# Low-profile lifting robot (AGV) for storage racks

## Who needs it
- Mid-sized warehouses that bring racks to the picker. The robot drives under a rack, lifts it, carries it and sets it down.
- We sell through dealers, whose fitters service it on site with hand tools and a hoist.

## The rack and the site
- Rack with goods: 600 kg, 1.2 m square. Its centre of mass is up to 1 m above the floor and 50 mm off the middle.
- Flat underside 280 mm above the floor; 1,100 mm clear between the legs, both ways.
- Code labels mark the floor grid and the middle of each rack's underside.
- Indoor concrete, straight aisles shared with people, joints, ramps up to 4%.
- Charging docks hold their plug 154 mm above the floor, up to 10 mm aside.

## Targets
- Lift 60 mm within 3 s, with the rack's feet at least 25 mm clear.
- Turn on the spot between the legs of a raised rack while the rack keeps its heading.
- Turn a full rack by 90 degrees within 4 s.
- Travel at 2 m/s. From there, stop with a full rack within 3 m on level floor.
- Run an 8-hour shift on one charge.
- Weigh at most 160 kg.
- Let a fitter reach the fuses and the battery plug without removing the load surface.
- Meet ISO 3691-4 for driverless trucks.

## Making it
- 1,500 a year.
- We are machine builders with our own metal shop.
- Our foundry holds unmachined faces to ±1.1 mm and sets at most twelve chills in a mould.

---

**What the rack asks**

The rack weighs 5.9 kN. About 36 kg of deck and frame rise with it, so the lift moves 6.24 kN. I plan for 140 kg empty, with 103 kg of that on the suspension pivots. A 2.2 m braking distance from 2 m/s needs 0.9 m/s², or 740 × 0.9 = 670 N at the floor.

**Fitting under and between the legs**

1. *Axle and deck share one centre.* Two driven wheels lie on the deck's axis, so the robot spins under the rack without shifting it. Steered wheels at the ends would need height and two more motors.
2. *Round ends.* At 940 x 650 mm, a square box would sweep 2 × √(470² + 325²) = 1,143 mm and hit the legs. Arched ends and round corners bring this to 976 mm.
3. *Height.* The deck's pad lies at 253 mm and rises to 313 mm.

**Grip with and without a rack**

4. *Rockers, no springs.* At a grip of 0.5, sprung drive wheels would need 1,330 N for the quick stop. The empty robot weighs only 1,370 N, so its casters would carry almost nothing. Instead, each side rocker joins a drive wheel to a rear caster, and a cross rocker carries both front casters. The chassis stands on three pivots and every wheel stays loaded. The drive wheels take 335/535 × 115/315 = 23% of the load on the pivots.
5. *Ramps.* At the foot of a 4% ramp the front casters' wheels rise up to 14.3 mm (in reverse, when they trail forward) over a 535 mm base, or 1.5 degrees. A polyurethane buffer ahead of each side pivot has a 3 mm gap, which allows about 1.6 degrees. The rockers' heels stop at 3 degrees. With 7 mm of tread gone, the gap has already closed by 1.55 degrees, so the ramp needs 3.1 in all. The gap has to grow to about 6 mm, and the heels need more room.
6. *Tipping back.* With the rack raised and 50 mm aft, the front casters unload at (600 × 150 + 103 × 200) × 9.81 / (600 × 958) = 1.9 m/s². The wheels' peak gives 1.7, so with a rack raised the drivers cap their torque at 35 N m a wheel, or 2 × 35 / (0.09 × 740) = 1.05 m/s². Tilt tests have to prove that value. The spring brakes escape that cap, so they have to pass the same tests in reverse.
7. *Wheel drives.* Each is a 750 W servo with a 13:1 planetary reducer and a spring brake: 28 N m rated, 56 peak. The quick stop takes 30 N m a wheel, so it draws on the peak for 2.2 s. The ramp, with 2% rolling drag, takes 20.

**Lifting 60 mm from a flat start**

8. *Crank and bell cranks.* A scissor with 300 mm arms, 60 mm high when closed, needs 6.24 × 4.9 = 31 kN. A crank, rod and two bell-crank shafts need 6.35 kN in the rod. The crank is also slow at both ends of the stroke. The deck meets the rack 27 mm up, where the servo has to slow down for a soft contact.
9. *Lift motor.* Near mid-stroke the rod pushes 5.6 kN at 38 mm from the crank's axis, or 213 N m. With friction I estimate 260; the 280:1 gearmotor gives 300. Its output bearings see an estimated 290 N m of tilt and are rated for 440.
10. *Guides.* Four 25 mm posts take the side push. With the rack raised, the leaning lift links push the frame with 1.2 kN, and peak braking adds 1.1. If one post took all 2.3 kN, with 72 mm from the frame to the middle of its bush, it would see 110 MPa.
11. *End stops.* The crank meets ribs on its motor foot 2 degrees past each end, so an overrun doesn't load the linkage.

**Turning the rack, and seeing through the middle**

12. *A slewing ring, no centre post.* Its 296 mm bore leaves room for a camera that reads the rack's label. A second camera reads the floor. No wires cross to the deck, so it turns endlessly.
13. *Turntable drive.* A 35:1 right-angle gearmotor and 156:28 teeth give 150 N m. An evenly filled rack has 600 × 2 × 1.2² / 12 = 144 kg m², so a quarter turn takes about 2.5 s before friction.

**Chassis, power and stopping for people**

14. *Cast aluminium chassis.* Floor, ribs, skirt and mounting pads are one A356 casting. With its seats and towers it is estimated at 27 kg; iron of the same thickness would add over 30 kg and break the mass limit. The buffers' pads run into the rockers' pads, whose risers feed them, which saves chills. Whether twelve are enough isn't shown; a solidification study has to place them. A milled pocket under each drive motor removes the cast scatter where clearance is small.
15. *Power.* A 48 V, 25 Ah lithium iron phosphate pack holds 1,200 Wh. Driving and turning draw 47 A on a 60 A fuse. A stop on the level returns at most ½ × 740 × 2² = 1.5 kJ; the brake resistor takes 3 kJ a pulse.
16. *Docking.* The charge funnel's mouth is 22 mm wider on each side than its throat, and about 11 mm higher and lower. Steel stays lead the push into the chassis.
17. *Safety.* A laser scanner's longest field is 2.7 m. Braking uses 2.2 m and a raised rack juts 0.13 m past the bumper, which leaves 0.17 s to react and nothing for dust. It takes a scanner with a longer reach, perhaps a bigger one, and fields set from the longest stops measured, also downhill. A safety relay watches scanner, bumpers and stop buttons.

**How the pieces are made**

- Chassis and lift frame: sand cast in A356, aged, then milled. Motor foot: sand cast in ductile iron.
- Wheel hubs and guide towers: gravity die cast, then turned.
- Rockers, bell cranks, links and pivot seats: laser-cut S355. Faces that set end play are machined, because plate comes up to 1.3 mm over its nominal thickness.
- Pins and posts: turned and ground, in lined bushes and bearings that need no grease.
- Covers and wall panels: moulded PC-ABS, 3.2 mm thick. Trays and sensor brackets: 2 mm sheet steel.
- Bought: gearmotors, slewing ring, casters, battery, drivers, scanner, cameras and controls.

**Cables**

- Power runs along the right tray and signals along the left. Two bridges carry branches across.
- Drive cables hang free between motor and tray, with slack for the rocker's travel. Cables to the lift frame are tied on both sides of a loop that allows the 60 mm.

**Order of assembly and service**

1. Buffers, rockers with casters, drive units and wheels go onto the chassis.
2. Floor camera, bell-crank shafts, lift motor, rod and links follow.
3. Then guide towers, floor electronics, shelf and floor looms.
4. The lift frame comes down with its turntable drive, followed by slewing ring, upper camera and gear guard.
5. Then charge socket, battery, trays, looms, bumpers, arches and walls.
6. Covers and deck close it.

For service, two side screws free a cover. It pulls 15 mm up off its ball studs and slides out from under the deck. Wheels come off from outside, casters from below. For the hoist, the skirt takes four M12 lifting eyes a side.

**Check against the brief**

The model below still lacks the longer rocker travel, a bigger battery and both scanner changes, with a safety relay and 24 V supply to suit. These hold up its release.

- 600 kg rack: lifting force met by calculation, with 7.2 kN of rated lift for 6.24. Strength and fatigue of the welded shafts and castings have yet to be calculated in full; proof load to be tested.
- Under 280 mm: met, 253. Feet clear by 25 mm: met on the level, 33. At the foot of a 4% ramp 33 − 0.04 × 307 = 21 remain; if the buyer wants 25 there too, the stroke must grow.
- Turning between 1,100 mm legs with the rack's heading held: met, 976 mm circle and an endless turntable.
- 60 mm within 3 s: 2.2 s at full motor speed; with ramps and a soft contact, to be tested.
- Quarter turn within 4 s: about 2.5 s before friction, to be tested.
- 2 m/s: met, 2.17 at 3,000 rpm with new tyres and 2.0 with their whole 7 mm of tread gone. A 14:1 reducer would give 7% more torque but only 2.02, and 1 mm of wear would bring that just under 2.
- Stop within 3 m: to be tested. With the load 50 mm forward it needs a grip of about 0.5, so dust or oil will lengthen it.
- Floor joints: to be tested with a full rack; the buyer has to give their width.
- 4% ramps: met for torque, 20 N m of 28 rated; missed for rocker travel once the tyres wear. A full quick stop downhill would skid, so on ramps the controller holds the robot to 1 m/s and sets the drivers' quick stop to 0.5 m/s². That takes 740 × (0.5 + 0.39) = 660 N at the floor, no more than on the level, and 1² / (2 × 0.5) = 1.0 m; to be tested. From 0.8 m/s it still takes 0.8² / (2 × 0.5) = 0.64 m, more than the 0.6 m field of that speed, so the slower fields have to grow too.
- 8 hours: 8.6 at an estimated mean of 140 W, to be tested, but too few once the pack has lost 7% of its capacity. Three more scanners of 4 W would give 1,200 / 152 = 7.9 even when it is new. So the pack has to grow, and the test has to run with them on board.
- Mass: met, 140 kg planned of 160; the added scanners and bigger pack must fit into the other 20.
- Dock plug 10 mm aside: the funnel's ramp catches it; centring to be tested.
- Fuses and battery plug: met for the pack's own fuses, with the covers off. To lift the pack out, the deck must come off, so fuses inside the pack would be out of reach. Its two fuses therefore stand in a capped box on its rear face, 12 mm behind the deck's edge, and pull out upward. The power board's fuses aren't shown to be in reach: most of it lies under the deck, so they belong on its front edge. The battery plug lies about 45 mm inside the deck's edge; if a hand can't reach it there, it must move rearward.
- ISO 3691-4: missed. With a raised rack all the scanner's fields are too short (at 1.4 m/s, (1.4 − 1.09 − 0.13) / 1.4 = 0.13 s to react), and nothing watches for people behind or beside the robot. The rest is to be tested.
- 1,500 a year: processes chosen for it, not costed.

The bumpers are only 15 mm deep. At 0.9 m/s² that stops the robot from √(2 × 0.9 × 0.015) = 0.16 m/s at the very most, or from 0.12 with the ramps' 0.5 m/s², since the rubber and its switch can't be pressed flat, so at speed people depend on the scanner. It looks only forward, so reversing near people has to be slower still. A raised rack would even strike before the bumper, and its corners swing out unseen when it turns. Scanners have to watch the rear and, since these corners pass there, both sides as well; their number and places must be worked out. The safety relay takes only one scanner, and the 24 V supply gives 1.6 A through a 2 A fuse, to which each scanner of 4 W adds 0.17, so both have to grow with them.

design.py (build123d, millimetres) builds the pieces and their assembly, and ends with product, the parts list, where each made piece names the folder of its shop programs. Its other words: bodies: what moves as one, the first standing still; joins: how the copies of a body hold; joints: a tree, each at 0 in the pose drawn; stops: copies that meet at the end of a range; loops: pins that close a linkage; couples: gears, screws, belts and cables; rolls: how it runs on the floor; order: each copy with the way it comes from, and how far; show: about six seconds of the product at work; along: threaded on before the wire is fixed; bends: pressed aside as the other moves; carries: the load of its use; yearly: how many are made in a year; spec: the ratings, loads, sizes and flows of such a product; drives: what moves each axis; tools: tool points with their payload; harnesses: wires and cables with their ends, holds and runs, cut to length. Part 1 of 5:

FILE: design.py
"""Under-ride lifting robot for racks of 600 kg: two driven wheels, a 60 mm crank lift and an endless turntable.
+x is forward, +y left; the origin lies on the floor between the drive wheels."""

import math
from collections import defaultdict, namedtuple
from functools import cache

from build123d import *


# A set of like holes that go down from a plane. how: drill, ream, tap or cut (left by laser or end mill).
Holes = namedtuple("Holes", "plane spots d depth how through counterbore countersink", defaults=("drill", True, None, 0))
PITCH = {3: 0.5, 4: 0.7, 5: 0.8, 6: 1, 8: 1.25, 10: 1.5, 12: 1.75}  # ISO 261 coarse
TAP_DRILL = {3: 2.5, 4: 3.3, 5: 4.2, 6: 5, 8: 6.8, 10: 8.5, 12: 10.2}
CLEAR = {3: 3.4, 4: 4.5, 5: 5.5, 6: 6.6, 8: 9, 10: 11}  # ISO 273 medium
CLINCH = {3: 4.2, 4: 5.4, 5: 6.4, 6: 8.75}  # sheet holes for self-clinching nuts and standoffs
LEAD_IN = 0.5
ON, UNDER = (Align.CENTER, Align.CENTER, Align.MIN), (Align.CENTER, Align.CENTER, Align.MAX)
SIDES = (1, -1)


def tan(angle):
    return math.tan(math.radians(angle))


def polar(radius, angle, centre=(0, 0)):
    return (centre[0] + radius * math.cos(math.radians(angle)), centre[1] + radius * math.sin(math.radians(angle)))


def heading(a, b):
    return math.degrees(math.atan2(b[1] - a[1], b[0] - a[0]))


def bolt_circle(diameter, count, start=0, centre=(0, 0)):
    return [polar(diameter / 2, start + 360 * k / count, centre) for k in range(count)]


def corners(dx, dy, centre=(0, 0)):
    return [(centre[0] + i * dx / 2, centre[1] + j * dy / 2) for i, j in ((1, 1), (-1, 1), (-1, -1), (1, -1))]


def both(*spots):
    return [(x, s * y) for x, y in spots for s in SIDES]


def level(z):
    return Plane.XY.offset(z)


def underside(z):
    return Plane((0, 0, z), x_dir=(1, 0, 0), z_dir=(0, 0, -1))


def flipped(spots):
    return [(x, -y) for x, y in spots]


# ---------------------------------------------------------------- Outside

# Plans: half length, half width, radius of the end, radius of the corner
BODY_PLAN, BUMPER_PLAN, DECK_PLAN = (455, 318, 580, 85), (470, 325, 592, 95), (378, 294, 520, 100)
HALF_L, HALF_W, END_R, CORNER_R = BODY_PLAN
END_CENTRE = (HALF_L - END_R, 0)
CORNER_CENTRE = (END_CENTRE[0] + math.sqrt((END_R - CORNER_R) ** 2 - (HALF_W - CORNER_R) ** 2), HALF_W - CORNER_R)
CLEARANCE, SKIRT_Z, BAND_Z, NOTCH_Z, SEAM_Z, TOP_Z = 25, 72, 105, 180, 195, 220
LEAN, WALL, GAP = 3, 3.2, 0.5
SHOULDER, SHOULDER_R = 17, 12  # bevel round the top, and its blends
NOTCH_X = (122, 137)  # the top cover's tab beside each wheel: foot and root
FRONT_EDGE, REAR_EDGE = (334, 324), (376, 367)  # x where a flank meets its end panel: low and high
ARCH_IN, ARCH_OUT, ARCH_PROUD, ARCH_WALL, ARCH_FLANGE = 101, 114, 5, 2.5, 122
ARCH_FLARE = 1  # the leaning arch widens inward, so that the tyre clears it at the rocker's stop
MUDGUARD_R, MUDGUARD_T, MUDGUARD_ANGLE, MUDGUARD_Z = ARCH_IN + 2.65, 1.5, 240, (-48, -1.5)  # z along the arch's axis
ARCH_SCREW = (108, 192)  # x, z
TAB_W, FLANK_TABS, BAND_TABS_Y, PANEL_TABS = 18, both((160, 295), (292, 295)), (-200, -100, 100, 200), both((366, 250))
TRAY_TOP = 192  # shells and panels are screwed down onto the cable trays
TAB_T, PANEL_TAB_Z = WALL - GAP, TRAY_TOP + 0.05
COVER_STUDS = both((45, 255), (205, 255))  # with its two side screws out, a cover pulls 15 up off these ball studs and slides out from under the deck
STUD_BALL, STUD_NECK, STUD_HEX, STUD_THREAD, GROMMET_D, GROMMET_HOLE, GROMMET_LIP = 8, 6.6, (13, 2), (5, 6), 16, 12, 2
WELL_Z, WELL_R = TRAY_TOP + STUD_HEX[1] + GROMMET_LIP, 12
SLOT_X, SLOT_Z, SCAN_WINDOW = 396, (120, 150), (88, 46)  # the scanner looks out through a slot across the front
DEPTH_WINDOW, DEPTH_Z = (58, 18), 91
LENS_Y, LENS_Z, LENS, LENS_RIM, LENS_GROOVE, LENS_GROOVE_REACH = 268, 150, (9, 82), 1.5, 1, 32
LIGHT_X, LIGHT_Y, LIGHT_BOARD, LIGHT_SCREWS = 368, 261, (30, 69), ((253, LENS_Z - 25), (253, LENS_Z + 25))  # screws: y, z
BAY_W, BAY_X, BAY_TOP_X = 158, 453.3, 425  # raised frame round the charge funnel
FUNNEL_Z, RECESS_X = 154, 418
# Sections of the funnel (x, size): a ramp of 35 degrees leads a plug that is 10 aside into the throat, which centres it before its pins arrive
FUNNEL = [(RECESS_X, (90, 46)), (431, (90.5, 46.5)), (445.5, (111, 59)), (BAY_X + 1, (140, 72))]
CHARGE_WINDOW, CHARGE_SCREWS, CHARGE_X = (54, 30), corners(74, 24), 407
CHARGE_NOSE, CHARGE_FLANGE_T, CHARGE_BODY = RECESS_X - CHARGE_X, 2.5, [v - 2 for v in CHARGE_WINDOW]  # the socket's face is flush with the funnel's floor
# Contacts: places, diameter, bore, and how far under the face they begin. No finger reaches the poles; the pilots close last and open first
POLES, PILOTS, CONTACT_DEPTH = (bolt_circle(24, 2), 12, 7, 7), (bolt_circle(18, 2, 90), 4, 2, 12), 18
STAY_T, STAY_BACK, STAY_TOE, STAY_FOOT, STAY_SCREW_X = 15, 392.5, 430, 12, 420  # two stays lead the docking push into the chassis: 84 MPa at 1244 N
STAY_SCREWS = both((-STAY_SCREW_X, CHARGE_SCREWS[0][0]))
DISPLAY_AT, DISPLAY_RECESS, DISPLAY_WINDOW = (-133, 157), (84, 62), (74, 52)
RANGER_Y, RANGER_Z, RANGER_WINDOW = 255, 89, 20
# Controls as seen from outside their end: y, z, radius and depth of the seat. Holes 16.2 for the 16 mm panel series
CONTROL_HOLE = 16.2
FRONT_STOP, REAR_STOP, SERVICE = (-228, 173, 20.3, 0.6), (-228, 157, 20.3, 4), (193, 136, 11, 1.5)
BUTTONS = {"reset": (-172, 177, 11, 0.5), "power": (-86, 178, 11, 0.5), "mode": (0, 178, 11, 0.5), "service": (86, 178, 11, 0.5)}
LAMP_AT, LAMP_D, LAMP_L = (-86, 142), 8, 9  # pilot lamp in the slot's back wall, under the power button
BUMPER_Z, BUMPER_H, BUMPER_START, BUMPER_RIB_R = 45, 34, 322, 5
BUMPER_GROOVE, BUMPER_WALL, ACTUATOR_H, ACTUATOR_GAP = 2.5, 2, 2.5, 0.3  # the bumper is hollow, and a rib inside it faces the switch
RIBBON_H, RIBBON_T, RIBBON_END = 15, 4, 75  # the switch runs round each corner as far as this angle: 638 of the 650 mm
BUMPER_LEAD_Y, LEAD_HOLE, GROMMET_L = 80, 8, 18
EYE_X, EYE_Z = (-255, -175, 175, 255), 50  # M12 holes for lifting eyes, DIN 580
DECK_Z, DECK_T, PAD_T, DECK_HOLE, PLUG_D, PLUG_PRESS = 240, 10, 3, 116, 19, 0.6
DECK_SCREWS, LABEL_X, LABEL, LABEL_DEPTH, LABEL_T = bolt_circle(190, 8), -280, (76, 120), 5, 0.5
WHEEL_R, WHEEL_W, TRACK, TREAD, CROWN = 90, 48, 590, 7, 0.4
FACE_R, FACE_DISH, FACE_H, FACE_SCREWS, REFLECTOR, REFLECTOR_X = 80, 48, 6, bolt_circle(62, 6, 30), (36, 18), 16
WHEEL_TURN = 125


def wall_x(y, z, inset=0):
    """Where the leaning end wall lies."""
    return END_CENTRE[0] + math.sqrt((END_R - (z - SKIRT_Z) * tan(LEAN) - inset) ** 2 - y * y)


def wall_plane(y, z, sink=0):
    x = wall_x(y, z)
    nx, ny = polar(1, heading(END_CENTRE, (x, y)))
    return Plane((x, y, z), x_dir=(-ny, nx, 0), z_dir=(nx, ny, tan(LEAN))).offset(-sink)


def control_plane(control):
    y, z, _, sink = control
    return wall_plane(y, z, sink)


def end_plane(x, y, z):
    return Plane((x, y, z), x_dir=(0, 1, 0), z_dir=(1, 0, 0))


def strip_plane(angle, proud=0):
    return Plane((*polar(END_R + proud, angle, END_CENTRE), BUMPER_Z), x_dir=(0, 0, 1), z_dir=(*polar(1, angle), 0))


FRONT, REAR = Location(), Rot(0, 0, 180)  # the pieces of both ends are built pointing to +x
BAND_TABS = [(round(wall_x(y, BAND_Z)) - 16, y) for y in BAND_TABS_Y]
ARCH_PLANE = Plane((0, HALF_W - (WHEEL_R - SKIRT_Z) * tan(LEAN), WHEEL_R), x_dir=(-1, 0, 0), z_dir=(0, 1, tan(LEAN)))
ARCH_EARS = [(s * ARCH_SCREW[0], (ARCH_SCREW[1] - WHEEL_R) / math.cos(math.radians(LEAN))) for s in SIDES]
ARCH_SINK = 1.2

# ---------------------------------------------------------------- Pivots and suspension

FLOOR_Z, PAD_Z, RIB_Z, KEEL_Z, RIM_Z, RIM_W, STOCK, DRAFT = 38, 40, 52, 72, 76, 15, 3, 2
DOWEL_D, DOWEL_SEAT = 8, 7.97  # ISO 2338 m6; an undersize reamer makes the hole that grips it
DOWEL_SLOT = (10, 8.04)  # length and width; it takes up the scatter between two dowels
PIN_D, PIN_PLAY, PIN_PRESS, END_PLAY = 20, 0.04, 0.04, 0.2  # f7 in the bushes, s6 where pressed
BUSH_OD, BUSH_L, BUSH_FLANGE, BUSH_WALL = 23, 16.5, 30, 1.5  # ISO 3547 flanged bush, seat H7
CLIP_T, GROOVE_D, GROOVE_W, PIN_TIP = 1.2, 19, 1.3, 2.5  # DIN 471
PIVOT_Z, PLATE_T, SEAT_T = 75, 20, 18  # plate comes up to 1.3 thicker (EN 10029), so every face that sets an end play is machined
SEAT_H, SEAT_L, SEAT_FOOT, SEAT_R, SEAT_PITCH = PIVOT_Z - PAD_Z, 90, 14, 20, 68
HUB_D, HUB_L, WELD_PLAY = 36, 48, 0.35
ROCK, HEEL = 3, 40  # a rocker's heels meet the chassis at this angle
HEEL_DROP = (SEAT_H - HEEL * math.sin(math.radians(ROCK))) / math.cos(math.radians(ROCK))
ROCKER_X, ROCKER_Y, ROCKER_TAIL, CROSS_X, CROSS_ARM = -200, 218, 115, 335, 150
# A 600 kg rack whose centre is 1 m high unloads the front casters at 2.5 m/s2, or at 1.4 if it lies 100 aft; laden ramps are 0.5, the quick stop 0.9, the wheels' peak 1.7.
# Beyond that a buffer ahead of each side pivot takes the rocker, at 1.4 kN a mm, and hands the load on to the rear caster before the heel lands
BUFFER, BUFFER_STUD, BUFFER_PLATE_T, BUFFER_AHEAD, BUFFER_GAP = (32, 20), (8, 13), 2, 90, 3
BUFFERS = both((ROCKER_X + BUFFER_AHEAD, ROCKER_Y))
CASTER_H, CASTER_R, CASTER_TRAIL, CASTER_W, CASTER_SCREWS, CASTER_PLATE_T, CASTER_WELL = 98, 32.5, 22, 80, corners(60, 60), 10, 67
CASTER_TOP_T, CASTER_TREAD, CASTERS = 6, 25, both((ROCKER_X - ROCKER_TAIL, ROCKER_Y), (CROSS_X, CROSS_ARM))
BRACKET_Y = ROCKER_Y + 1.5 * PLATE_T  # outer face of the drive bracket
BRACKET_R, BRACKET_TOP, DRIVE_PILOT, DRIVE_SCREWS, DRIVE_FLANGE_T = 65, 86, 92, bolt_circle(112, 8, 22.5), 10
BRACKET_SCREWS, BRACKET_PINS = [(x, 72) for x in (-48, -18, 18, 48)], [(-33, 72), (33, 72)]
WHEEL_Y = (TRACK - WHEEL_W) / 2
WEB_Z, WHEEL_PILOT, WHEEL_SCREWS, WHEEL_JACKS, WHEEL_SINK = 35, 40, bolt_circle(80, 8, 22.5), bolt_circle(80, 2), 5.5
DRIVE_MOTOR, SMALL_MOTOR = (80, 90), (60, 72)  # across flats and corners
DRIVE_STACK, LIFT_STACK, TURN_STACK = (80, 28, 24), (78, 30, 24), (78, 30, 24)  # lengths of motor, brake and encoder
HOOD_L, HOOD_H, HOOD_Y = 16, 14, {"motor": -8.5, "feedback": 11}  # the turn servo's sockets are angled toward its reducer
SERVOS = {"Drive": (DRIVE_MOTOR, DRIVE_STACK), "Lift": (SMALL_MOTOR, LIFT_STACK), "Turn": (SMALL_MOTOR, TURN_STACK)}


def seat_offset(hub_length):
    """From the middle of a bushed hub to the middle of the seat beside it."""
    return hub_length / 2 + BUSH_WALL + END_PLAY + SEAT_T / 2


def clip_offset(hub_length):
    return seat_offset(hub_length) + SEAT_T / 2 + END_PLAY


# ---------------------------------------------------------------- Lift

STROKE = 60
SHAFT_X, TUBE_L, TUBE_D, TUBE_COLLAR_D, BELL_SEAT = (65, -185), 160, 40, 44, 56  # bell-crank shafts; cranks and arms are welded against their shoulders
FACING, BELL_STEP, ARM_STEP = 1.5, 29, 58  # after welding, so much is milled off each cheek of their eyes, outward of these steps
BELL_T, BELL_Y = PLATE_T - 2 * FACING, BELL_SEAT + PLATE_T - FACING  # over a crank's cheeks, and where the outer one lies
LIFT_ARM, TIE_ARM, TIE_ANGLE, DRIVE_ARM, DRIVE_ANGLE = 75, 70, 80, 85, 48  # angles with the deck down
LINK_L, LINK_T, LINK_REACH, EYE_R, ARM_EYE_R, HUB_RIM = 80, 15, 60, 18, 20, 9
CRANK_R, CRANK_D, CRANK_PILOT, ROD_L, ROD_T, ROD_EYE_R = 40, 80, 24, 141, 12, 26  # the rod carries 6.3 kN at the rated load
BALL_OD, BALL_W, BALL_SPHERE = 35, 16, 29  # spherical plain bearing GE20 C, lined, ISO 12240
COLLAR_D, COLLAR_L, JOURNAL_L, TIE_HEAD_T = 28, 7.5, BUSH_L + 0.5, 3
CRANK_AT, CRANK_Y, CRANK_NOSE_R, OUTPUT_CIRCLE = (220, 104), -14, 24, 60
CRANK_SEAT, CRANK_SHOULDER, CRANK_HEAD, WASHER_T = 25, 2, (30, 3), 2  # the crank pin's seat, how far it stands out, and its head behind the crank
WASHER_D, WASHER_SINK = 28, (11, 7)  # the crank pin's screw is sunk into its washer, whose face is the lift sensors' target, 2 from them
ROD_Y, FORK_T, FORK_W, FORK_GAP = CRANK_Y + CRANK_SHOULDER + BALL_W / 2, 12, 36, BALL_W + 2 * END_PLAY
ARM_T, ARM_GAP = FORK_T + 2 * FACING, FORK_GAP - 2 * FACING
TIE_TIP, DRIVE_TIP = polar(TIE_ARM, TIE_ANGLE), polar(DRIVE_ARM, DRIVE_ANGLE)
LINK_TOP = (LINK_REACH, math.sqrt(LINK_L**2 - (LIFT_ARM - LINK_REACH) ** 2))
ROD_END = (SHAFT_X[0] + DRIVE_TIP[0], PIVOT_Z + DRIVE_TIP[1])
ROD_SPAN = math.dist(CRANK_AT, ROD_END)
CRANK_ANGLE = heading(CRANK_AT, ROD_END) - math.degrees(math.acos((ROD_SPAN**2 + CRANK_R**2 - ROD_L**2) / (2 * CRANK_R * ROD_SPAN)))
CRANK_PIN, CRANK_SCREWS, HEAD_SINK = polar(CRANK_R, CRANK_ANGLE, CRANK_AT), bolt_circle(OUTPUT_CIRCLE, 6)[1:], 8.5
CRANK_DOWEL = polar(OUTPUT_CIRCLE / 2, 150)
FOOT_Y, FOOT_Z = -62, PAD_Z  # the motor foot's back face, and the floor of its slot
FOOT_W, FOOT_L, FOOT_T, FOOT_WALL, TONGUE_W, TONGUE_H = 116, 86, 12, 21, 106, 5
STOP_X, STOP_W, STOP_L, STOP_DROP, STOP_LUG_R, STOP_PLAY = 48, 16, 48, 26, 8, 2  # the crank meets a rib of the motor foot 2 degrees past each end of the stroke
LIFT_PILOT, LIFT_SCREWS, LIFT_REDUCER_L = 90, bolt_circle(130, 4, 45), 102
FOOT_SCREWS, HARNESS_SCREWS = [(s * x, y) for s in SIDES for x, y in ((24, 37), (44, 60), (24, 74))], [(x, 103) for x in (-34, 0, 34)]
FRAME_Z, FRAME_TOP, FRAME_LOW, FRAME_PAD, FRAME_IN, FRAME_OUT = 200, 199, 180, 175, 134, 192
LUG_X, LUG_Z, LUG_Y = [x + LINK_REACH for x in SHAFT_X], PIVOT_Z + LINK_TOP[1], BELL_Y + COLLAR_L + BUSH_L + BUSH_WALL + 0.4
SHORT_JOURNAL, SHORT_END = BUSH_L + 1.5, 8
KEEPER, KEEPER_T, KEEPER_EDGE, KEEPER_SCREWS = (36, 14), 4, 7, [(-11, 14), (11, 14)]  # a keeper plate lies in a slot of each short shaft; from the shaft's axis
TOWERS, TOWER_D, TOWER_FLANGE, TOWER_FOOT, TOWER_SCREWS = both((85, 170), (-185, 137)), 42, 76, 12, bolt_circle(62, 4, 45)
TOWER_FLATS, POST_H, REST_GAP = 58, FRAME_PAD - PAD_Z, 1.5  # the lowered frame stays clear of the towers
TOWER_H, TOWER_ROOM, TOWER_SEAT = POST_H - REST_GAP, (34, 65), (40, 4)  # pairs: diameter, length
POST_D, POST_HEAD, POST_SPIGOT, POST_SOCKET = 25, (32, 6), (16, 6), (8, 6)
GUIDE_BUSH, POST_PLAY = (28, 20), 0.12  # ISO 3547, seat H7; short, on posts c8, so that they don't bind as the chassis flexes
OVERRUN = 1.5  # room over the posts' heads: the crank's stop lies 0.2 above the stroke

# ---------------------------------------------------------------- Turntable

MODULE, RING_TEETH, PINION_TEETH, PINION_ANGLE, BACKLASH = 2.5, 156, 28, 25, 0.08
PINION_AT = polar(MODULE * (RING_TEETH + PINION_TEETH) / 2, PINION_ANGLE)
RING_BORE, RING_RACE, RING_H, RING_STEP = 296, 340, 24, 4
RING_SINK = 2.5  # low-head screws: their counterbores stay 4 from the raceway, and their heads 1.5 under the carrier
INNER_SCREWS, INNER_PINS, OUTER_SCREWS = bolt_circle(316, 8), bolt_circle(316, 2, 112.5), bolt_circle(362, 8, 22.5)
RACE_SEAT, RACE_PIN_OUT = 7.99, 10  # the ring is ordered with N7 dowel holes; its dowels end under the raceway, and stand out so far
CARRIER_Z = FRAME_Z + RING_STEP + RING_H
CARRIER_D, CARRIER_T, CARRIER_HOLE, CARRIER_WINDOWS, DECK_PINS = 384, DECK_Z - CARRIER_Z, 124, bolt_circle(280, 8, 22.5), bolt_circle(280, 2)
TURN_PILOT, TURN_SCREWS, TURN_BOX, TURN_MOTOR_Z, TURN_EAR_R = 50, bolt_circle(70, 4, 45), 62, 95, 46
PINION_BORE, PINION_Z, PINION_W, KEY, KEY_SHAFT, KEY_HUB = 19, 203, 24, (6, 20), 3.5, 2.8  # key and keyways to DIN 6885
CAMERA_W, CAMERA_H, CAMERA_LENS, CAMERA_SCREWS = 44, 28, 28, corners(34, 34)
CAMERA_TRAY_R, CAMERA_TRAY_SCREWS, ZERO_AT, ZERO_L, ZERO_GAP = RING_BORE / 2 - 1, bolt_circle(282, 4), polar(75, 165), 35, 1
CABLE_POST_AT, CABLE_POST_L = (-84, 8), 70  # it hangs under the camera tray, and holds the cables that rise with the lift
GUARD_PLAN, GUARD_WALL, GUARD_FOOT, GUARD_WAY = (200, 24, TURN_EAR_R + 2), 3, 164, 7  # inner radii at ring, posts and pinion; the covers' opening is GUARD_WAY wider all round
NECK_Z, NECK_WALL = GUARD_FOOT + STROKE, 3  # a neck round that opening reaches the foot of the raised guard
GUARD_SEAT, GUARD_POST_L = FRAME_TOP - 0.5, 35
GUARD_Z = GUARD_SEAT + GUARD_POST_L
GUARD_POSTS = [polar(213, heading((0, 0), tower)) for tower in TOWERS[2:]] + [polar(207, PINION_ANGLE + s * 10.5) for s in SIDES]

# ---------------------------------------------------------------- Electrics

SHEET_T, BEND_R, BOARD_T, BOARD_RISE = 2, 2, 1.6, 8
RIB_Y, RIB_W = 45, 12
LOW_CAMERA_SCREWS, FLOOR_WINDOW = both((0, RIB_Y)), (70, 44)
BATTERY_X, BATTERY, BATTERY_POST_L, BATTERY_PITCH = -323, (134, 296, 166), 170, (114, 314)
BATTERY_PINS, HANDLES_Y = [(0, 122), (30, -122)], 70  # one dowel is offset, so that the pack seats one way only
FUSE_BOX, FUSE_Z = (20, 40), (96, 136, 160)  # on the pack's rear face, behind the deck's edge: depth and width; foot, cap and top
BATTERY_POSTS, BATTERY_GUIDES = corners(*BATTERY_PITCH, (BATTERY_X, 0)), corners(BATTERY[0] + 22, 140, (BATTERY_X, 0))
RETAINER_W, RETAINER_Y, FOAM, FOAM_Y = 42, 145, (120, 20, 6), 136  # the foam is squeezed by a third
DRIVER, DRIVER_PITCH = (120, 28, 70), 132
DRIVERS = {"left": (-185, 281, 0), "right": (-185, -281, 0), "turn": (182, 282, 180), "lift": (143, -224, 90)}  # x, y, turn; 22 or more behind the skirt, for the eyes' 20.5 shanks
DRIVER_PORTS = {"supply": (-45, 17, 9.5), "bus": (-18, 17, 8), "feedback": (14, 14, 8), "motor": (42, 20, 9)}  # place along it, size
DRIVER_PLUGS, SOCKET_H = {"supply": "XT60", "bus": "Micro-Fit 2x5", "feedback": "Micro-Fit 2x4", "motor": "MR60"}, 4
RELAY_AT, RELAY, RESISTOR_AT, BRAKE_RESISTOR, EAR_PITCH = (301, 275), (72, 32, 88), (301, -275), (72, 28, 60), 82
EAR_SCREWS = bolt_circle(EAR_PITCH, 2, 0, RELAY_AT) + bolt_circle(EAR_PITCH, 2, 0, RESISTOR_AT)
SPEAKER_AT, SPEAKER, SPEAKER_SCREWS = (208, 185), (70, 20), corners(58, 58)
SCANNER_X, SCANNER_W, SCANNER_Z, SCANNER_BODY_H, SCANNER_HEAD = 394, 80, 154, 48, (68, 47)  # it hangs head down, 95 high in all; z is where head and body meet
ANGLE_X, ANGLE, ANGLE_SCREWS = 367, (26, 58, 58), [(-8, 52), (8, 52)]  # its brackets on the shelf: length, reach, height
DEPTH_X, DEPTH_W, CHEEK_X, CHEEK, CHEEK_SCREWS = 418, 56, 413, (38, 58), [(-10, 15), (10, 15)]
SCANNER_BOLTS, DEPTH_BOLTS = [(0, SCANNER_Z + 10), (0, SCANNER_Z + 38)], [(-11, DEPTH_Z), (11, DEPTH_Z)]  # x on the bracket, z
SCANNER_SCREWS, DEPTH_SCREWS = (both(*[(middle + x, y) for x, y in spots]) for middle, spots in ((ANGLE_X, ANGLE_SCREWS), (CHEEK_X, CHEEK_SCREWS)))
BRIDGES_X, BRIDGE_Y, BRIDGE_W = (278, -235), 252, 28
TRAY_Z, TRAY_Y, TRAY_END, TRAY_GUARD, TRAY_POSTS = TRAY_TOP - SHEET_T, (212, 268), 375, 190, both((-268, 278), (95, BRIDGE_Y), (BRIDGES_X[0], BRIDGE_Y))
SHELF_Z, SHELF_X, SHELF_Y, SHELF_LIP, SHELF_POSTS = 140, (286, 386), 254, 18, both((300, 245), (371, 66))
CONTROLLER_AT, CONTROLLER, CONTROLLER_SCREWS = (319, -8), (62, 120, 46), corners(44, 130)
CONTROLLER_PORTS = {"radio": (-42, 30), "low": (30, 31), "high": (50, 31), "scanner": (30, 12), "depth": (50, 12)}  # y, z on its back
RADIO_AT, RADIO, RADIO_SCREWS = (327, -97), (56, 26, 42), [(-34, 0), (34, 0)]
POWER_AT, POWER_BOARD, IO_AT, IO_BOARD, BOARD_NOTCH = (333, -176), (86, 120), (333, 156), (86, 160), 26
HARNESS_Y, HARNESS_TOP = 25, 138


def board_screws(size, side):
    """Three corners of a board, and beside the notch in the fourth."""
    x, y = size[0] / 2 - 5, side * (size[1] / 2 - 5)
    return [(-x, -y), (x, -y), (-x, y), (x, y - side * BOARD_NOTCH)]


POWER_SCREWS, IO_SCREWS = board_screws(POWER_BOARD, -1), board_screws(IO_BOARD, 1) + bolt_circle(IO_BOARD[0] - 10, 2, 0, (0, 8))
SWING = math.degrees(math.asin(STROKE / LIFT_ARM))  # the links lean equally at both ends of the stroke
ROD_END_UP = polar(DRIVE_ARM, DRIVE_ANGLE + SWING, (SHAFT_X[0], PIVOT_Z))
ROD_SPAN_UP = math.dist(CRANK_AT, ROD_END_UP)
CRANK_UP = heading(CRANK_AT, ROD_END_UP) - math.degrees(math.acos((ROD_SPAN_UP**2 + CRANK_R**2 - ROD_L**2) / (2 * CRANK_R * ROD_SPAN_UP)))
LINK_SWING = SWING + 2 * math.degrees(math.asin((LIFT_ARM - LINK_REACH) / LINK_L))
ROD_SWING = (CRANK_UP - CRANK_ANGLE + heading(CRANK_PIN, ROD_END) - heading(polar(CRANK_R, CRANK_UP, CRANK_AT), ROD_END_UP)) % 360
LIFT_SENSORS = [tuple(round(v) for v in polar(CRANK_R, a, CRANK_AT)) for a in (CRANK_ANGLE, CRANK_UP)]  # they face the crank pin's washer
SENSOR_SCREWS = [(-5, -14), (5, -14)]
SEATS = [(ROCKER_X, s * ROCKER_Y + e * seat_offset(HUB_L), 0) for s in SIDES for e in SIDES]  # x, y, turn
SEATS += [(CROSS_X + e * seat_offset(HUB_L), 0, 90) for e in SIDES] + [(x, e * seat_offset(TUBE_L), 0) for x in SHAFT_X for e in SIDES]


def about(centre, spots):
    return [(centre[0] + x, centre[1] + y) for x, y in spots]


# ---------------------------------------------------------------- Features that many pieces share


def turned(*profile):
    """A solid of revolution about z through the points (radius, z)."""
    with BuildPart() as part:
        with BuildSketch(Plane.XZ):
            Polygon(*profile, align=None)
        revolve(axis=Axis.Z)
    return part.part


def ring(outer, inner, height, start=0):
    return turned((inner / 2, start), (outer / 2, start), (outer / 2, start + height), (inner / 2, start + height))


def hole_form(h):
    r, bottom = h.d / 2, -h.depth - h.through
    if h.counterbore:
        mouth = [(h.counterbore[0] / 2, 0), (h.counterbore[0] / 2, -h.counterbore[1]), (r, -h.counterbore[1])]
    elif h.countersink or h.how == "ream":
        wide = h.countersink / 2 or r + LEAD_IN
        mouth = [(wide, 0), (r, r - wide)]
    else:
        mouth = [(r, 0)]
    end = [(r, bottom), (0, bottom)]
    if not h.through and h.how in ("tap", "ream"):
        core, deep = (TAP_DRILL[h.d] / 2, bottom - 3 * PITCH[h.d]) if h.how == "tap" else (r - 0.1, bottom - 1)
        end = [(r, bottom), (core, bottom), (core, deep), (0, deep - core * tan(20))]
    return turned((0, 0), *mouth, *end)


def drill(*sets):
    for h in sets:
        form = hole_form(h)
        add([h.plane * Pos(*spot) * form for spot in h.spots], mode=Mode.SUBTRACT)


def block(x, y, z, mode=Mode.ADD):
    """A box between two values on each axis."""
    add(Solid.make_box(abs(x[1] - x[0]), abs(y[1] - y[0]), abs(z[1] - z[0]), Plane((min(x), min(y), min(z)))), mode=mode)


def outline(*points):
    """A polygon, counter-clockwise; a third number rounds that corner."""
    with BuildSketch() as sketch:
        Polygon(*[p[:2] for p in points], align=None)
        for x, y, radius in (p for p in points if len(p) > 2):
            fillet(sketch.vertices().sort_by_distance((x, y, 0))[0], radius)
    return sketch.sketch


def lever(*eyes):
    """The belt line round circles (x, y, radius), taken counter-clockwise."""
    pairs = list(zip(eyes, eyes[1:] + eyes[:1]))
    normals = [heading(a, b) - math.degrees(math.acos((a[2] - b[2]) / math.dist(a[:2], b[:2]))) for a, b in pairs]
    with BuildSketch() as sketch:
        with BuildLine():
            for k, (a, b) in enumerate(pairs):
                CenterArc(a[:2], a[2], normals[k - 1], (normals[k] - normals[k - 1]) % 360)
                Line(polar(a[2], normals[k], a), polar(b[2], normals[k], b))
        make_face()
    return sketch.sketch


def plan(sizes, inset=0):
    """Straight sides, arched ends and round corners."""
    half_l, half_w, end_r, corner_r = (v - inset for v in sizes)
    x = half_l - end_r + math.sqrt(end_r**2 - half_w**2)
    with BuildSketch() as sketch:
        with BuildLine():
            for s in SIDES:
                ThreePointArc((s * x, -s * half_w), (s * half_l, 0), (s * x, s * half_w))
                Line((s * x, s * half_w), (-s * x, s * half_w))
        make_face()
        fillet(sketch.vertices(), corner_r)
    return sketch.sketch


def prism(sketch, plane, amount, taper=0, both=False):
    """A sketch extruded from a plane; with taper it narrows as it goes."""
    with BuildPart() as rising:
        with BuildSketch():
            add(sketch)
        extrude(amount=abs(amount), taper=taper, both=both)
    with BuildPart() as part:
        add(plane * (rising.part if amount > 0 else rising.part.mirror(Plane.XY)))
    return part.part


def rounded(size, radius, centre=(0, 0)):
    with BuildSketch() as sketch:
        with Locations(centre):
            RectangleRounded(*size, radius)
    return sketch.sketch


def slot_plan(pins, grow=0):
    """The slot for the second of two dowels points at the first."""
    with BuildSketch() as sketch:
        with Locations(pins[1]):
            SlotOverall(*[v + 2 * grow for v in DOWEL_SLOT], rotation=heading(*pins))
    return sketch.sketch


def dowel_slot(pins, z, depth):
    add(prism(slot_plan(pins), level(z), -depth), mode=Mode.SUBTRACT)
    add(prism(slot_plan(pins, LEAD_IN), level(z), -2 * LEAD_IN, taper=45), mode=Mode.SUBTRACT)


def across(*points):
    """A side view (x, z), drawn right through the robot."""
    return prism(outline(*points), Plane.XZ, HALF_W + 20, both=True)


def gear(teeth, turn=0):
    """Involute spur teeth of 20 degrees; one tooth points along turn."""
    pitch_r = MODULE * teeth / 2
    base_r, tip_r, root_r = pitch_r * math.cos(math.radians(20)), pitch_r + MODULE, pitch_r - 1.25 * MODULE

    def half(r):
        roll = math.acos(min(base_r / r, 1))
        return math.degrees((math.pi * MODULE / 2 - BACKLASH) / (2 * pitch_r) + tan(20) - math.radians(20) - math.tan(roll) + roll)

    foot_r = max(base_r, root_r)
    flare = math.degrees(0.22 * MODULE / root_r) if foot_r > root_r else 0
    with BuildSketch() as sketch:
        edges = []
        for a in (turn + 360 * k / teeth for k in range(teeth)):
            for s in SIDES:
                edges.append(Edge.make_three_point_arc(*[polar(r, a + s * half(r)) for r in (foot_r, pitch_r, tip_r)]))
                if flare:
                    edges.append(Edge.make_three_point_arc(*[polar(root_r + f * (foot_r - root_r), a + s * (half(foot_r) + g * flare)) for f, g in ((0, 1), (0.4, 0.3), (1, 0))]))
            edges.append(Edge.make_three_point_arc(*[polar(tip_r, a + s * half(tip_r)) for s in (-1, 0, 1)]))
            edges.append(Edge.make_line(polar(root_r, a + half(foot_r) + flare), polar(root_r, a + 360 / teeth - half(foot_r) - flare)))
        add(Face(Wire.combine(edges)[0]))
    return sketch.sketch


# ---------------------------------------------------------------- Skin, and the mouldings cut from it

FAR = HALF_L + 30


@cache
def skin(inset=0):
    """The body above the skirt; with the wall as inset, the room inside it."""
    with BuildPart() as body:
        with BuildSketch(level(SKIRT_Z)):
            add(plan(BODY_PLAN, inset))
        extrude(amount=TOP_Z - inset - SKIRT_Z, taper=LEAN)
        chamfer(body.edges().group_by(Axis.Z)[-1], SHOULDER - 0.55 * inset)
        fillet([e for e in body.edges() if e.bounding_box().size.Z < 0.1 and e.center().Z > SEAM_Z], SHOULDER_R - inset)
    return body.part


def charge_bay(inset):
    x, y, knee = BAY_X - inset, BAY_W / 2 - inset, TOP_Z - SHOULDER - 1 - 0.55 * inset
    with BuildPart() as bay:
        add(across((400, BAND_Z), (x, BAND_Z), (x - (knee - BAND_Z) * tan(1), knee, 5 - inset), (BAY_TOP_X - 0.3 * inset, TOP_Z - inset), (400, TOP_Z - inset)))
        with BuildSketch(level(BAND_Z)):
            Polygon((380, -y - 14), (460, -y + 1), (460, y - 1), (380, y + 14), align=None)
        extrude(amount=TOP_Z, taper=1, mode=Mode.INTERSECT)
    return bay.part


def control_seat(control, inset):
    """The flat, dished seat of a button; with inset, the swelling that it makes inside."""
    radius = (control[2] if control[3] > 1 or not inset else 12) + 0.4 * inset
    rise = control[3] + 1
    return control_plane(control).offset(-inset) * turned((0, 0), (radius, 0), (radius + rise, rise), (0, rise))


def window(y, z, size, radius, deep):
    """An opening in an end wall, drafted toward the outside."""
    return prism(rounded([v + 2 * (FAR - deep) * tan(1) for v in size], radius + (FAR - deep) * tan(1)), end_plane(FAR, y, z), deep - FAR, taper=1)


def cutout(y, z, size, radius=1):
    """A straight opening through one wall."""
    return prism(rounded(size, radius), end_plane(LIGHT_X + 2, y, z), FAR - LIGHT_X)


@cache
def front_form(inset=0):
    flare = (FAR - SLOT_X) * tan(DRAFT)
    low, high = SLOT_Z[0] - inset, SLOT_Z[1] + inset
    with BuildPart() as form:
        add(skin(inset))
        add(across((SLOT_X - inset, low, 2 + inset), (FAR, low - flare), (FAR, high + flare), (SLOT_X - inset, high, 2 + inset)), mode=Mode.SUBTRACT)
        add([control_seat(control, inset) for control in (FRONT_STOP, *BUTTONS.values())], mode=Mode.SUBTRACT)
    return form.part


@cache
def rear_form(inset=0):
    with BuildPart() as form:
        add(skin(inset))
        add(charge_bay(inset))
        for (x, size), back in zip(FUNNEL, (1, 0.3, 0.45, 0.6)):
            with BuildSketch(end_plane(x - back * inset, 0, FUNNEL_Z)):
                RectangleRounded(*[v + 2 * inset for v in size], 5 + inset)
        loft(ruled=True, mode=Mode.SUBTRACT)
        add(window(*DISPLAY_AT, [v + 2 * inset for v in DISPLAY_RECESS], 3 + inset, RECESS_X - inset), mode=Mode.SUBTRACT)
        add([control_seat(control, inset) for control in (REAR_STOP, SERVICE)], mode=Mode.SUBTRACT)
    return form.part


def arch_cut():
    return prism(lever((0, WHEEL_R, ARCH_OUT + GAP), (0, 0, ARCH_OUT + GAP + WHEEL_R * tan(1))), Plane.XZ, FAR, both=True)


def tabs(spots, turn, z, height=WALL):
    """Lugs that reach in from the wall, each with a round end about its screw."""
    with BuildPart() as lugs:
        with BuildSketch(level(z)):
            for x, y in spots:
                with Locations(Location((x, y), math.copysign(turn, y)) * Pos(20, 0)):
                    SlotCenterToCenter(40, TAB_W)
        extrude(amount=height)
        add(skin(WALL / 2), mode=Mode.INTERSECT)
    return lugs.part


def flank_view(edge):
    return across((0, SKIRT_Z), (FAR, SKIRT_Z), (FAR, BAND_Z), (edge[0], BAND_Z, 3), (edge[1], SEAM_Z), (NOTCH_X[1], SEAM_Z), (NOTCH_X[0], NOTCH_Z), (0, NOTCH_Z))


def shell(edge, openings):
    with BuildPart() as part:
        add(skin())
        add(skin(WALL), mode=Mode.SUBTRACT)
        add(flank_view(edge), mode=Mode.INTERSECT)
        add([arch_cut(), *openings], mode=Mode.SUBTRACT)
        add([tabs(FLANK_TABS, 90, TRAY_TOP, SEAM_Z - TRAY_TOP), tabs(BAND_TABS, 0, BAND_Z - WALL)])
        with Locations(level(BAND_Z)), Locations(*BAND_TABS):
            Cylinder(4.2, GAP, align=ON)
        drill(Holes(level(SEAM_Z), FLANK_TABS, 5, WALL), Holes(level(BAND_Z + GAP), BAND_TABS, 5, WALL))
    return part.part


def front_shell_openings():
    return [cutout(0, DEPTH_Z, DEPTH_WINDOW, 3)]


def rear_shell_openings():
    return [cutout(s * RANGER_Y, RANGER_Z, (RANGER_WINDOW, RANGER_WINDOW)) for s in SIDES]


def make_front_shell():
    return shell(FRONT_EDGE, front_shell_openings())


def make_rear_shell():
    return shell(REAR_EDGE, rear_shell_openings())


def panel_tabs(spots, z):
    """Drafted lugs that reach back from a panel; z is their underside at the screw."""
    root = [v + 2 * 40 * tan(0.6) for v in (TAB_W, TAB_T)]
    with BuildPart() as lugs:
        add([prism(outline(*corners(*root)), end_plane(x + 40, y, z + TAB_T / 2), -48, taper=0.6) for x, y in spots])
        add(skin(WALL / 2), mode=Mode.INTERSECT)
    return lugs.part


def panel(form, edge):
    with BuildPart() as part:
        add(form())
        add(form(WALL), mode=Mode.SUBTRACT)
        add(across((edge[0] + GAP, BAND_Z, 3), (FAR, BAND_Z), (FAR, SEAM_Z), (edge[1] + GAP, SEAM_Z)), mode=Mode.INTERSECT)
        add([panel_tabs(PANEL_TABS, PANEL_TAB_Z), panel_tabs(BAND_TABS, BAND_Z + GAP)])
    return part.part


def panel_holes(*controls):
    """What lies across the mould's pull is drilled in a jig."""
    lugs = [Holes(level(SEAM_Z), PANEL_TABS, 5, WALL), Holes(underside(BAND_Z), flipped(BAND_TABS), CLEAR[4], WALL)]
    return lugs + [Holes(control_plane(control), [(0, 0)], CONTROL_HOLE, WALL) for control in controls]


FRONT_PANEL_HOLES, REAR_PANEL_HOLES = panel_holes(FRONT_STOP, *BUTTONS.values()), panel_holes(REAR_STOP, SERVICE)
FRONT_PANEL_HOLES += [Holes(end_plane(SLOT_X, *LAMP_AT), [(0, 0)], LAMP_D, WALL)]


def screw_bosses(spots, x, diameter, pilot, depth, room):
    """Bosses along x that grow out of an end panel, for thread-forming screws."""
    with BuildPart() as bosses:
        with Locations(*[end_plane(x, y, z) for y, z in spots]):
            Cone(diameter / 2, diameter / 2 + 30 * tan(0.6), 30, align=ON)
            Cylinder(pilot / 2, depth, align=ON, mode=Mode.SUBTRACT)
        add(room, mode=Mode.INTERSECT)
    return bosses.part


def scan_window():
    return window(0, sum(SLOT_Z) / 2, SCAN_WINDOW, 3, SLOT_X - 2 * WALL)


@cache
def front_panel_moulding():
    with BuildPart() as part:
        add(panel(front_form, FRONT_EDGE))
        add([scan_window(), *[cutout(s * LENS_Y, LENS_Z, LENS, 2) for s in SIDES]], mode=Mode.SUBTRACT)
        add(screw_bosses([(s * y, z) for y, z in LIGHT_SCREWS for s in SIDES], LIGHT_X, 6, 2.3, 14, skin(WALL / 2)))
    return part.part


@cache
def rear_panel_moulding():
    with BuildPart() as part:
        add(panel(rear_form, REAR_EDGE))
        add([cutout(0, FUNNEL_Z, CHARGE_WINDOW, 4), cutout(*DISPLAY_AT, DISPLAY_WINDOW)], mode=Mode.SUBTRACT)
    return part.part


def make_front_panel():
    with BuildPart() as part:
        add(front_panel_moulding())
        drill(*FRONT_PANEL_HOLES)
    return part.part


def make_rear_panel():
    with BuildPart() as part:
        add(rear_panel_moulding())
        drill(*REAR_PANEL_HOLES)
    return part.part


def frame_plan(ring, post, ear, grow=0, faired=False):
    """A ring with an arm to each guide post and an ear for the turntable drive; faired, it has no hollow that faces the middle of the robot's length."""
    with BuildSketch() as sketch:
        Circle(ring + grow)
        for (x, y), radius in [(spot, post) for spot in TOWERS] + [(PINION_AT, ear)]:
            SlotCenterPoint((x / 2, y / 2), (x, y), 2 * (radius + grow))
            if faired:
                with Locations((x / 2, y)):
                    Rectangle(abs(x), 2 * (radius + grow))
        fillet([v for v in sketch.vertices() if abs(math.hypot(v.X, v.Y) - ring - grow) < 0.01 and abs(v.Y) > 1], 12 - grow)
    return sketch.sketch


def guard_plan(grow):
    return frame_plan(*GUARD_PLAN, grow, faired=True)  # so the covers slide off it lengthwise


def cover_view():
    return across((GAP, NOTCH_Z + GAP), (NOTCH_X[0] - GAP / 2, NOTCH_Z + GAP), (NOTCH_X[1] - GAP / 2, SEAM_Z + GAP), (FAR, SEAM_Z + GAP), (FAR, DECK_Z), (GAP, DECK_Z))


def cover_opening(end):
    return end * prism(guard_plan(GUARD_WAY), level(TOP_Z - 2 * WALL), NECK_Z - TOP_Z + 2 * WALL, taper=1)


def cover_wells(inset):
    with BuildPart() as wells:
        with Locations(level(WELL_Z + inset)), Locations(*COVER_STUDS):
            Cone(WELL_R - inset, WELL_R + 1 - inset, TOP_Z - WELL_Z - 1, align=ON)
    return wells.part


def cover_recess(side, reach=0):
    """The dimple and hole of the screw beside the wheel."""
    y = HALF_W - (ARCH_SCREW[1] - SKIRT_Z) * tan(LEAN)
    with BuildPart() as recess:
        with Locations(Plane((ARCH_SCREW[0], side * y, ARCH_SCREW[1]), z_dir=(0, side, tan(LEAN))).offset(-ARCH_SINK)):
            Cone(6, 8, 2, align=ON)
        with Locations(Plane((ARCH_SCREW[0], side * y, ARCH_SCREW[1]), z_dir=(0, side, 0))):
            Cylinder(2.5, WALL + 1, align=UNDER)
            if reach:
                Cone(2.5, 4, reach, align=ON)
    return recess.part


def cover(form, end):
    with BuildPart() as part:
        add(form())
        add(form(WALL), mode=Mode.SUBTRACT)
        add(end * prism(guard_plan(GUARD_WAY + NECK_WALL), level(TOP_Z), NECK_Z - TOP_Z, taper=1))
        add(cover_view(), mode=Mode.INTERSECT)
        add([arch_cut(), cover_recess(1), cover_recess(-1), cover_opening(end)], mode=Mode.SUBTRACT)
        add(cover_wells(0))
        add(cover_wells(WALL), mode=Mode.SUBTRACT)
        drill(Holes(level(WELL_Z + WALL), COVER_STUDS, GROMMET_HOLE, WALL))
    return part.part


@cache
def front_top(inset=0):
    """The skin, with a shallow groove that carries each light strip on over the shoulder."""
    if inset:
        return skin(inset)
    with BuildPart() as grooves:
        for s in SIDES:
            block((0, FAR), (s * LENS_Y - LENS[0] / 2, s * LENS_Y + LENS[0] / 2), (SEAM_Z + 6, DECK_Z))
        add(Pos(0, 0, -LENS_GROOVE) * skin(), mode=Mode.SUBTRACT)
        add(prism(plan(BODY_PLAN, LENS_GROOVE_REACH), Plane.XY, DECK_Z), mode=Mode.SUBTRACT)
    with BuildPart() as form:
        add(skin())
        add(grooves.part, mode=Mode.SUBTRACT)
    return form.part


def make_front_cover():
    return cover(front_top, FRONT)


def make_rear_cover():
    return cover(rear_form, REAR)

def guard_form(wall):
    height = GUARD_Z + wall - GUARD_FOOT
    with BuildPart() as form:
        add(prism(guard_plan(wall + height * tan(1)), level(GUARD_FOOT), height, taper=1))
        fillet(form.edges().group_by(Axis.Z)[-1], 1 + wall)
    return form.part


def make_gear_guard():  # it rises with the lift, and keeps fingers out of the gears and the covers' opening
    with BuildPart() as guard:
        add(guard_form(GUARD_WALL))
        add(guard_form(0), mode=Mode.SUBTRACT)
        drill(Holes(level(GUARD_Z + GUARD_WALL), [(0, 0)], CARRIER_D + 6, GUARD_WALL), Holes(level(GUARD_Z + GUARD_WALL), GUARD_POSTS, 5, GUARD_WALL))
    return guard.part


def lens(side):
    with BuildPart() as part:
        add(cutout(side * LENS_Y, LENS_Z, [v + 4 for v in LENS], 3))
        add(skin(WALL + 0.18), mode=Mode.INTERSECT)  # glue line
        add(prism(rounded([v - 0.3 for v in LENS], 2), end_plane(LIGHT_X + 2, side * LENS_Y, LENS_Z), 30, taper=0.6))
        add(skin(), mode=Mode.INTERSECT)
        add(skin(WALL + LENS_RIM), mode=Mode.SUBTRACT)
    return part.part


def make_left_lens():
    return lens(1)


def make_right_lens():
    return lens(-1)


ARCH_BACK = -WALL - 0.1  # the flange lies behind shell and cover
ARCH_FACE = [(ARCH_IN + ARCH_FLARE, -9), (ARCH_IN, ARCH_PROUD), (ARCH_IN + 5, ARCH_PROUD), (ARCH_OUT - 0.1, 1), (ARCH_OUT, ARCH_BACK)]


def make_wheel_arch():
    inner = ARCH_OUT - ARCH_WALL
    hollow = [(inner + 0.1, ARCH_BACK - ARCH_WALL), (inner, -0.8), (ARCH_IN + 4.6, ARCH_PROUD - ARCH_WALL), (ARCH_IN + 2.7, ARCH_PROUD - ARCH_WALL), (ARCH_IN + 2.4, -9)]
    ear_x, ear_y = ARCH_EARS[0]
    spigot = HALF_W - WALL + 0.3
    with BuildPart() as arch:
        with BuildSketch(level(ARCH_BACK)):
            Circle(ARCH_FLANGE)
            for s in SIDES:
                SlotCenterPoint((s * ear_x / 2, ear_y / 2), (s * ear_x, ear_y), 20)
            Rectangle(2 * FAR, 2 * (ear_y + 6), mode=Mode.INTERSECT)
            Circle(ARCH_OUT - 1, mode=Mode.SUBTRACT)
        extrude(amount=-ARCH_WALL)
        add(turned(*ARCH_FACE, (ARCH_OUT, ARCH_BACK - ARCH_WALL), *hollow))
        with Locations(level(ARCH_BACK)), Locations(*ARCH_EARS):
            Cone(4.2, 4.4, 10, align=UNDER)
            Cylinder(1.7, 10, align=UNDER, mode=Mode.SUBTRACT)
        skirt = outline((0, -50), (FAR, -50), (FAR, CLEARANCE + 2), (HALF_W + 1.5, CLEARANCE + 2), (HALF_W + 0.3, SKIRT_Z + 0.3), (spigot, SKIRT_Z + 0.3), (spigot, RIM_Z), (0, RIM_Z))
        add(ARCH_PLANE.location.inverse() * prism(skirt, Plane.YZ, FAR, both=True), mode=Mode.SUBTRACT)  # it stands on the rim, and its legs lie on the skirt
    return arch.part


def make_mudguard():  # it keeps what the tyre throws up off the electrics
    start = 90 - MUDGUARD_ANGLE / 2
    with BuildPart() as guard:
        with BuildSketch(Plane((0, 0, 0), x_dir=(*polar(1, start), 0), z_dir=(*polar(1, start - 90), 0))):
            with Locations((MUDGUARD_R, MUDGUARD_Z[0])):
                Rectangle(MUDGUARD_T, MUDGUARD_Z[1] - MUDGUARD_Z[0], align=Align.MIN)
        revolve(axis=Axis.Z, revolution_arc=MUDGUARD_ANGLE)
    return guard.part


def bumper_band(proud, height):
    """All that lies within a distance of the skirt, about the bumper's middle height."""
    return prism(plan(BODY_PLAN, -proud), level(BUMPER_Z - height / 2), height)


def bumper_reach(angle):
    """The end of the robot, as far round both corners as an angle."""
    side = [CORNER_CENTRE, polar(2 * CORNER_R, angle, CORNER_CENTRE), (FAR, FAR)]
    return prism(outline(*[(x, -y) for x, y in side], *reversed(side)), Plane.XY, SKIRT_Z)


def bumper_form(inset):
    with BuildPart() as rib:
        add(prism(plan(BUMPER_PLAN, inset), level(BUMPER_Z + 0.5 + inset), BUMPER_H / 2 - 0.5 - 2 * inset))
        rims = rib.edges().filter_by(Axis.Z, reverse=True)
        if inset:
            chamfer(rims, inset)
        else:
            fillet(rims, BUMPER_RIB_R)
    with BuildPart() as form:
        add(rib.part)
        mirror(about=level(BUMPER_Z))
        add(prism(plan(BUMPER_PLAN, BUMPER_GROOVE + inset), level(BUMPER_Z - BUMPER_RIB_R), 2 * BUMPER_RIB_R))
    return form.part


def bumper_room():
    """The skirt and the hollow: the bumper keeps two feet, which are bonded to the skirt, and the rib that presses the switch."""
    with BuildPart() as room:
        add(bumper_form(BUMPER_WALL))
        add(bumper_band(BUMPER_WALL, BUMPER_H), mode=Mode.SUBTRACT)
        block((0, FAR), (-FAR, FAR), (BUMPER_Z - ACTUATOR_H / 2, BUMPER_Z + ACTUATOR_H / 2), Mode.SUBTRACT)
        add(bumper_band(RIBBON_T + ACTUATOR_GAP, RIBBON_H + 3))
        add(bumper_reach(RIBBON_END + 2), mode=Mode.INTERSECT)
        add(prism(plan(BODY_PLAN), level(-FAR), 2 * FAR))
    return room.part


def make_bumper():
    with BuildPart() as bumper:
        add(bumper_form(0))
        block((BUMPER_START, FAR), (-FAR, FAR), (0, SKIRT_Z), Mode.INTERSECT)
        add(bumper_room(), mode=Mode.SUBTRACT)
    return bumper.part


BUMPER_LEAD_ANGLE = math.degrees(math.asin(BUMPER_LEAD_Y / END_R))
DECK_HOLES = [Holes(level(DECK_T), DECK_SCREWS, CLEAR[8], DECK_T, countersink=18), Holes(level(DECK_T), DECK_PINS[:1], DOWEL_D, DECK_T, "ream")]


def deck_blank():
    with BuildSketch() as sketch:
        add(plan(DECK_PLAN))
        Circle(DECK_HOLE / 2, mode=Mode.SUBTRACT)
    return sketch.sketch


def make_deck():
    with BuildPart() as deck:
        extrude(deck_blank(), DECK_T, dir=(0, 0, 1))
        add(prism(rounded(LABEL, 5, (LABEL_X, 0)), level(DECK_T), -LABEL_DEPTH), mode=Mode.SUBTRACT)
        drill(*DECK_HOLES)
        dowel_slot(DECK_PINS, DECK_T, DECK_T)
    return deck.part


def make_deck_pad():
    with BuildPart() as pad:
        with BuildSketch():
            add(deck_blank())
            add(rounded(LABEL, 5, (LABEL_X, 0)), mode=Mode.SUBTRACT)
            with Locations(*DECK_SCREWS):
                Circle(PLUG_D / 2, mode=Mode.SUBTRACT)
        extrude(amount=PAD_T)
    return pad.part


def make_pad_plug():
    with BuildPart() as plug:
        Cylinder((PLUG_D + PLUG_PRESS) / 2, PAD_T, align=ON)
    return plug.part


def make_rating_plate():
    return prism(rounded([v - 6 for v in LABEL], 3), Plane.XY, LABEL_T)


FACE_HOLLOW = [(FACE_DISH + 1, 0), (FACE_DISH + 4, FACE_H - 2.5), (FACE_R - 8, FACE_H - 2.5), (FACE_R - 2.6, 1), (FACE_R - 2.5, 0)]


def make_wheel_face():
    with BuildPart() as face:
        with BuildSketch(Plane.XZ):
            add(outline((0, 0), *FACE_HOLLOW, (FACE_R, 0), (FACE_R - 0.1, 2.5, 1), (FACE_R - 7, FACE_H, 8), (FACE_DISH + 2.5, FACE_H, 2), (FACE_DISH, WALL), (0, WALL)))
        revolve(axis=Axis.Z)
        drill(Holes(level(WALL), FACE_SCREWS, CLEAR[4], WALL, counterbore=(9, 1)))
    return face.part


def make_tyre():
    with BuildPart() as tyre:
        with BuildSketch(Plane.XZ):
            add(outline((WHEEL_R - TREAD, 0), (WHEEL_R - CROWN, 0, 3), (WHEEL_R, WHEEL_W / 2), (WHEEL_R - CROWN, WHEEL_W, 3), (WHEEL_R - TREAD, WHEEL_W)))
        revolve(axis=Axis.Z)
    return tyre.part


# ---------------------------------------------------------------- Chassis

# Milled pads (x0, x1, y0, y1)
MIRRORED_PADS = [(ROCKER_X - 47, ROCKER_X + 47, 160, 268), (18, 112, 80, 104), (46, 124, 131, 209), (-232, -138, 80, 168), (-278, -113, 264, 297), (84, 312, 234, 295), (300, 347, 260, 285)]
MIRRORED_PADS += [(-391, -255, 106, 138), (-391, -369, 138, 168), (-277, -255, 138, 168)]
PADS = MIRRORED_PADS + [(x0, x1, -y1, -y0) for x0, x1, y0, y1 in MIRRORED_PADS]
CROSS_PAD, DRIVER_PAD = (286, 384, -47, 47), (120, 158, -245, -150)
PADS += [CROSS_PAD, (359, 384, -76, 76), (393, 430, -28, 28), (172, 244, 149, 221), DRIVER_PAD, (-STAY_TOE, 1 - STAY_BACK, -46, 46)]
PADS += [(ROCKER_X + HEEL, x + 17, y - 17, y + 17) for x, y in BUFFERS]  # these run into the rockers' pads, whose risers feed them
FOOT_PADS = [(147, 262, -162, 117), (250, 300, -82, 62)]  # left as cast; only the motor foot's slot is milled into them
# Ribs (from, to) lead the lift's thrust from beside the motor foot to the shaft seats: about 35 MPa at the rated load
CROSS_RIB_X, REAR_RIB_X, OUTER_RIB_Y, FOOT_RIB_Y = 147, -105, 117, 62
RIBS = [((-250, s * RIB_Y), (CROSS_RIB_X, s * RIB_Y)) for s in SIDES] + [((56, s * OUTER_RIB_Y), (x, s * OUTER_RIB_Y)) for s, x in zip(SIDES, (258, CROSS_RIB_X))]
RIBS += [both((CROSS_RIB_X, OUTER_RIB_Y)), both((REAR_RIB_X, 148)), ((CROSS_RIB_X, FOOT_RIB_Y), (312, FOOT_RIB_Y))]
KEELS = [((-154, s * RIB_Y), (34, s * RIB_Y)) for s in SIDES]  # between the shafts the long ribs stand higher
FOOT_SLOT = ((TONGUE_W + 0.2, 128), 11, (CRANK_AT[0], -10))  # size, corner, middle
FOOT_AT = (CRANK_AT[0], FOOT_Y)
MOTOR_POCKET, MOTOR_POCKET_Z = ((64, 130), 10), FLOOR_Z - 2  # size, corner; milled, so that the drive motor clears the floor at its rocker's stop
MOTOR_POCKETS = both((0, 170))
DRIVER_SCREWS = [spot for x, y, turn in DRIVERS.values() for spot in bolt_circle(DRIVER_PITCH, 2, turn, (x, y))]
PAD_T_ALL = PAD_Z - CLEARANCE
TOWER_SEATS = Holes(level(PAD_Z), TOWERS, *TOWER_SEAT, "cut", False)
CHASSIS_HOLES = [
    Holes(level(PAD_Z), [spot for x, y, turn in SEATS for spot in bolt_circle(SEAT_PITCH, 2, turn, (x, y))] + BUFFERS + STAY_SCREWS, 8, PAD_T_ALL, "tap"),
    Holes(level(PAD_Z), [spot for tower in TOWERS for spot in about(tower, TOWER_SCREWS)] + TRAY_POSTS + SHELF_POSTS + BATTERY_POSTS, 6, PAD_T_ALL, "tap"),
    Holes(level(PAD_Z), DRIVER_SCREWS + EAR_SCREWS + about(SPEAKER_AT, SPEAKER_SCREWS) + DEPTH_SCREWS, 4, PAD_T_ALL, "tap"),
    Holes(level(FOOT_Z), about(FOOT_AT, FOOT_SCREWS), 10, FOOT_Z - CLEARANCE, "tap"),
    Holes(level(FOOT_Z), about(FOOT_AT, HARNESS_SCREWS), 5, FOOT_Z - CLEARANCE, "tap"),
    Holes(level(RIM_Z), LOW_CAMERA_SCREWS, 4, 10, "tap", False),
    Holes(level(PAD_Z), about((BATTERY_X, 0), BATTERY_PINS) + [seat[:2] for seat in SEATS], DOWEL_SEAT, PAD_T_ALL, "ream"),
    Holes(level(PAD_Z - TOWER_SEAT[1]), TOWERS, 11, PAD_T_ALL - TOWER_SEAT[1]),  # a key holds each guide post from below
    Holes(level(PAD_Z), [SPEAKER_AT] + bolt_circle(38, 8, 0, SPEAKER_AT), 11, PAD_T_ALL),
]
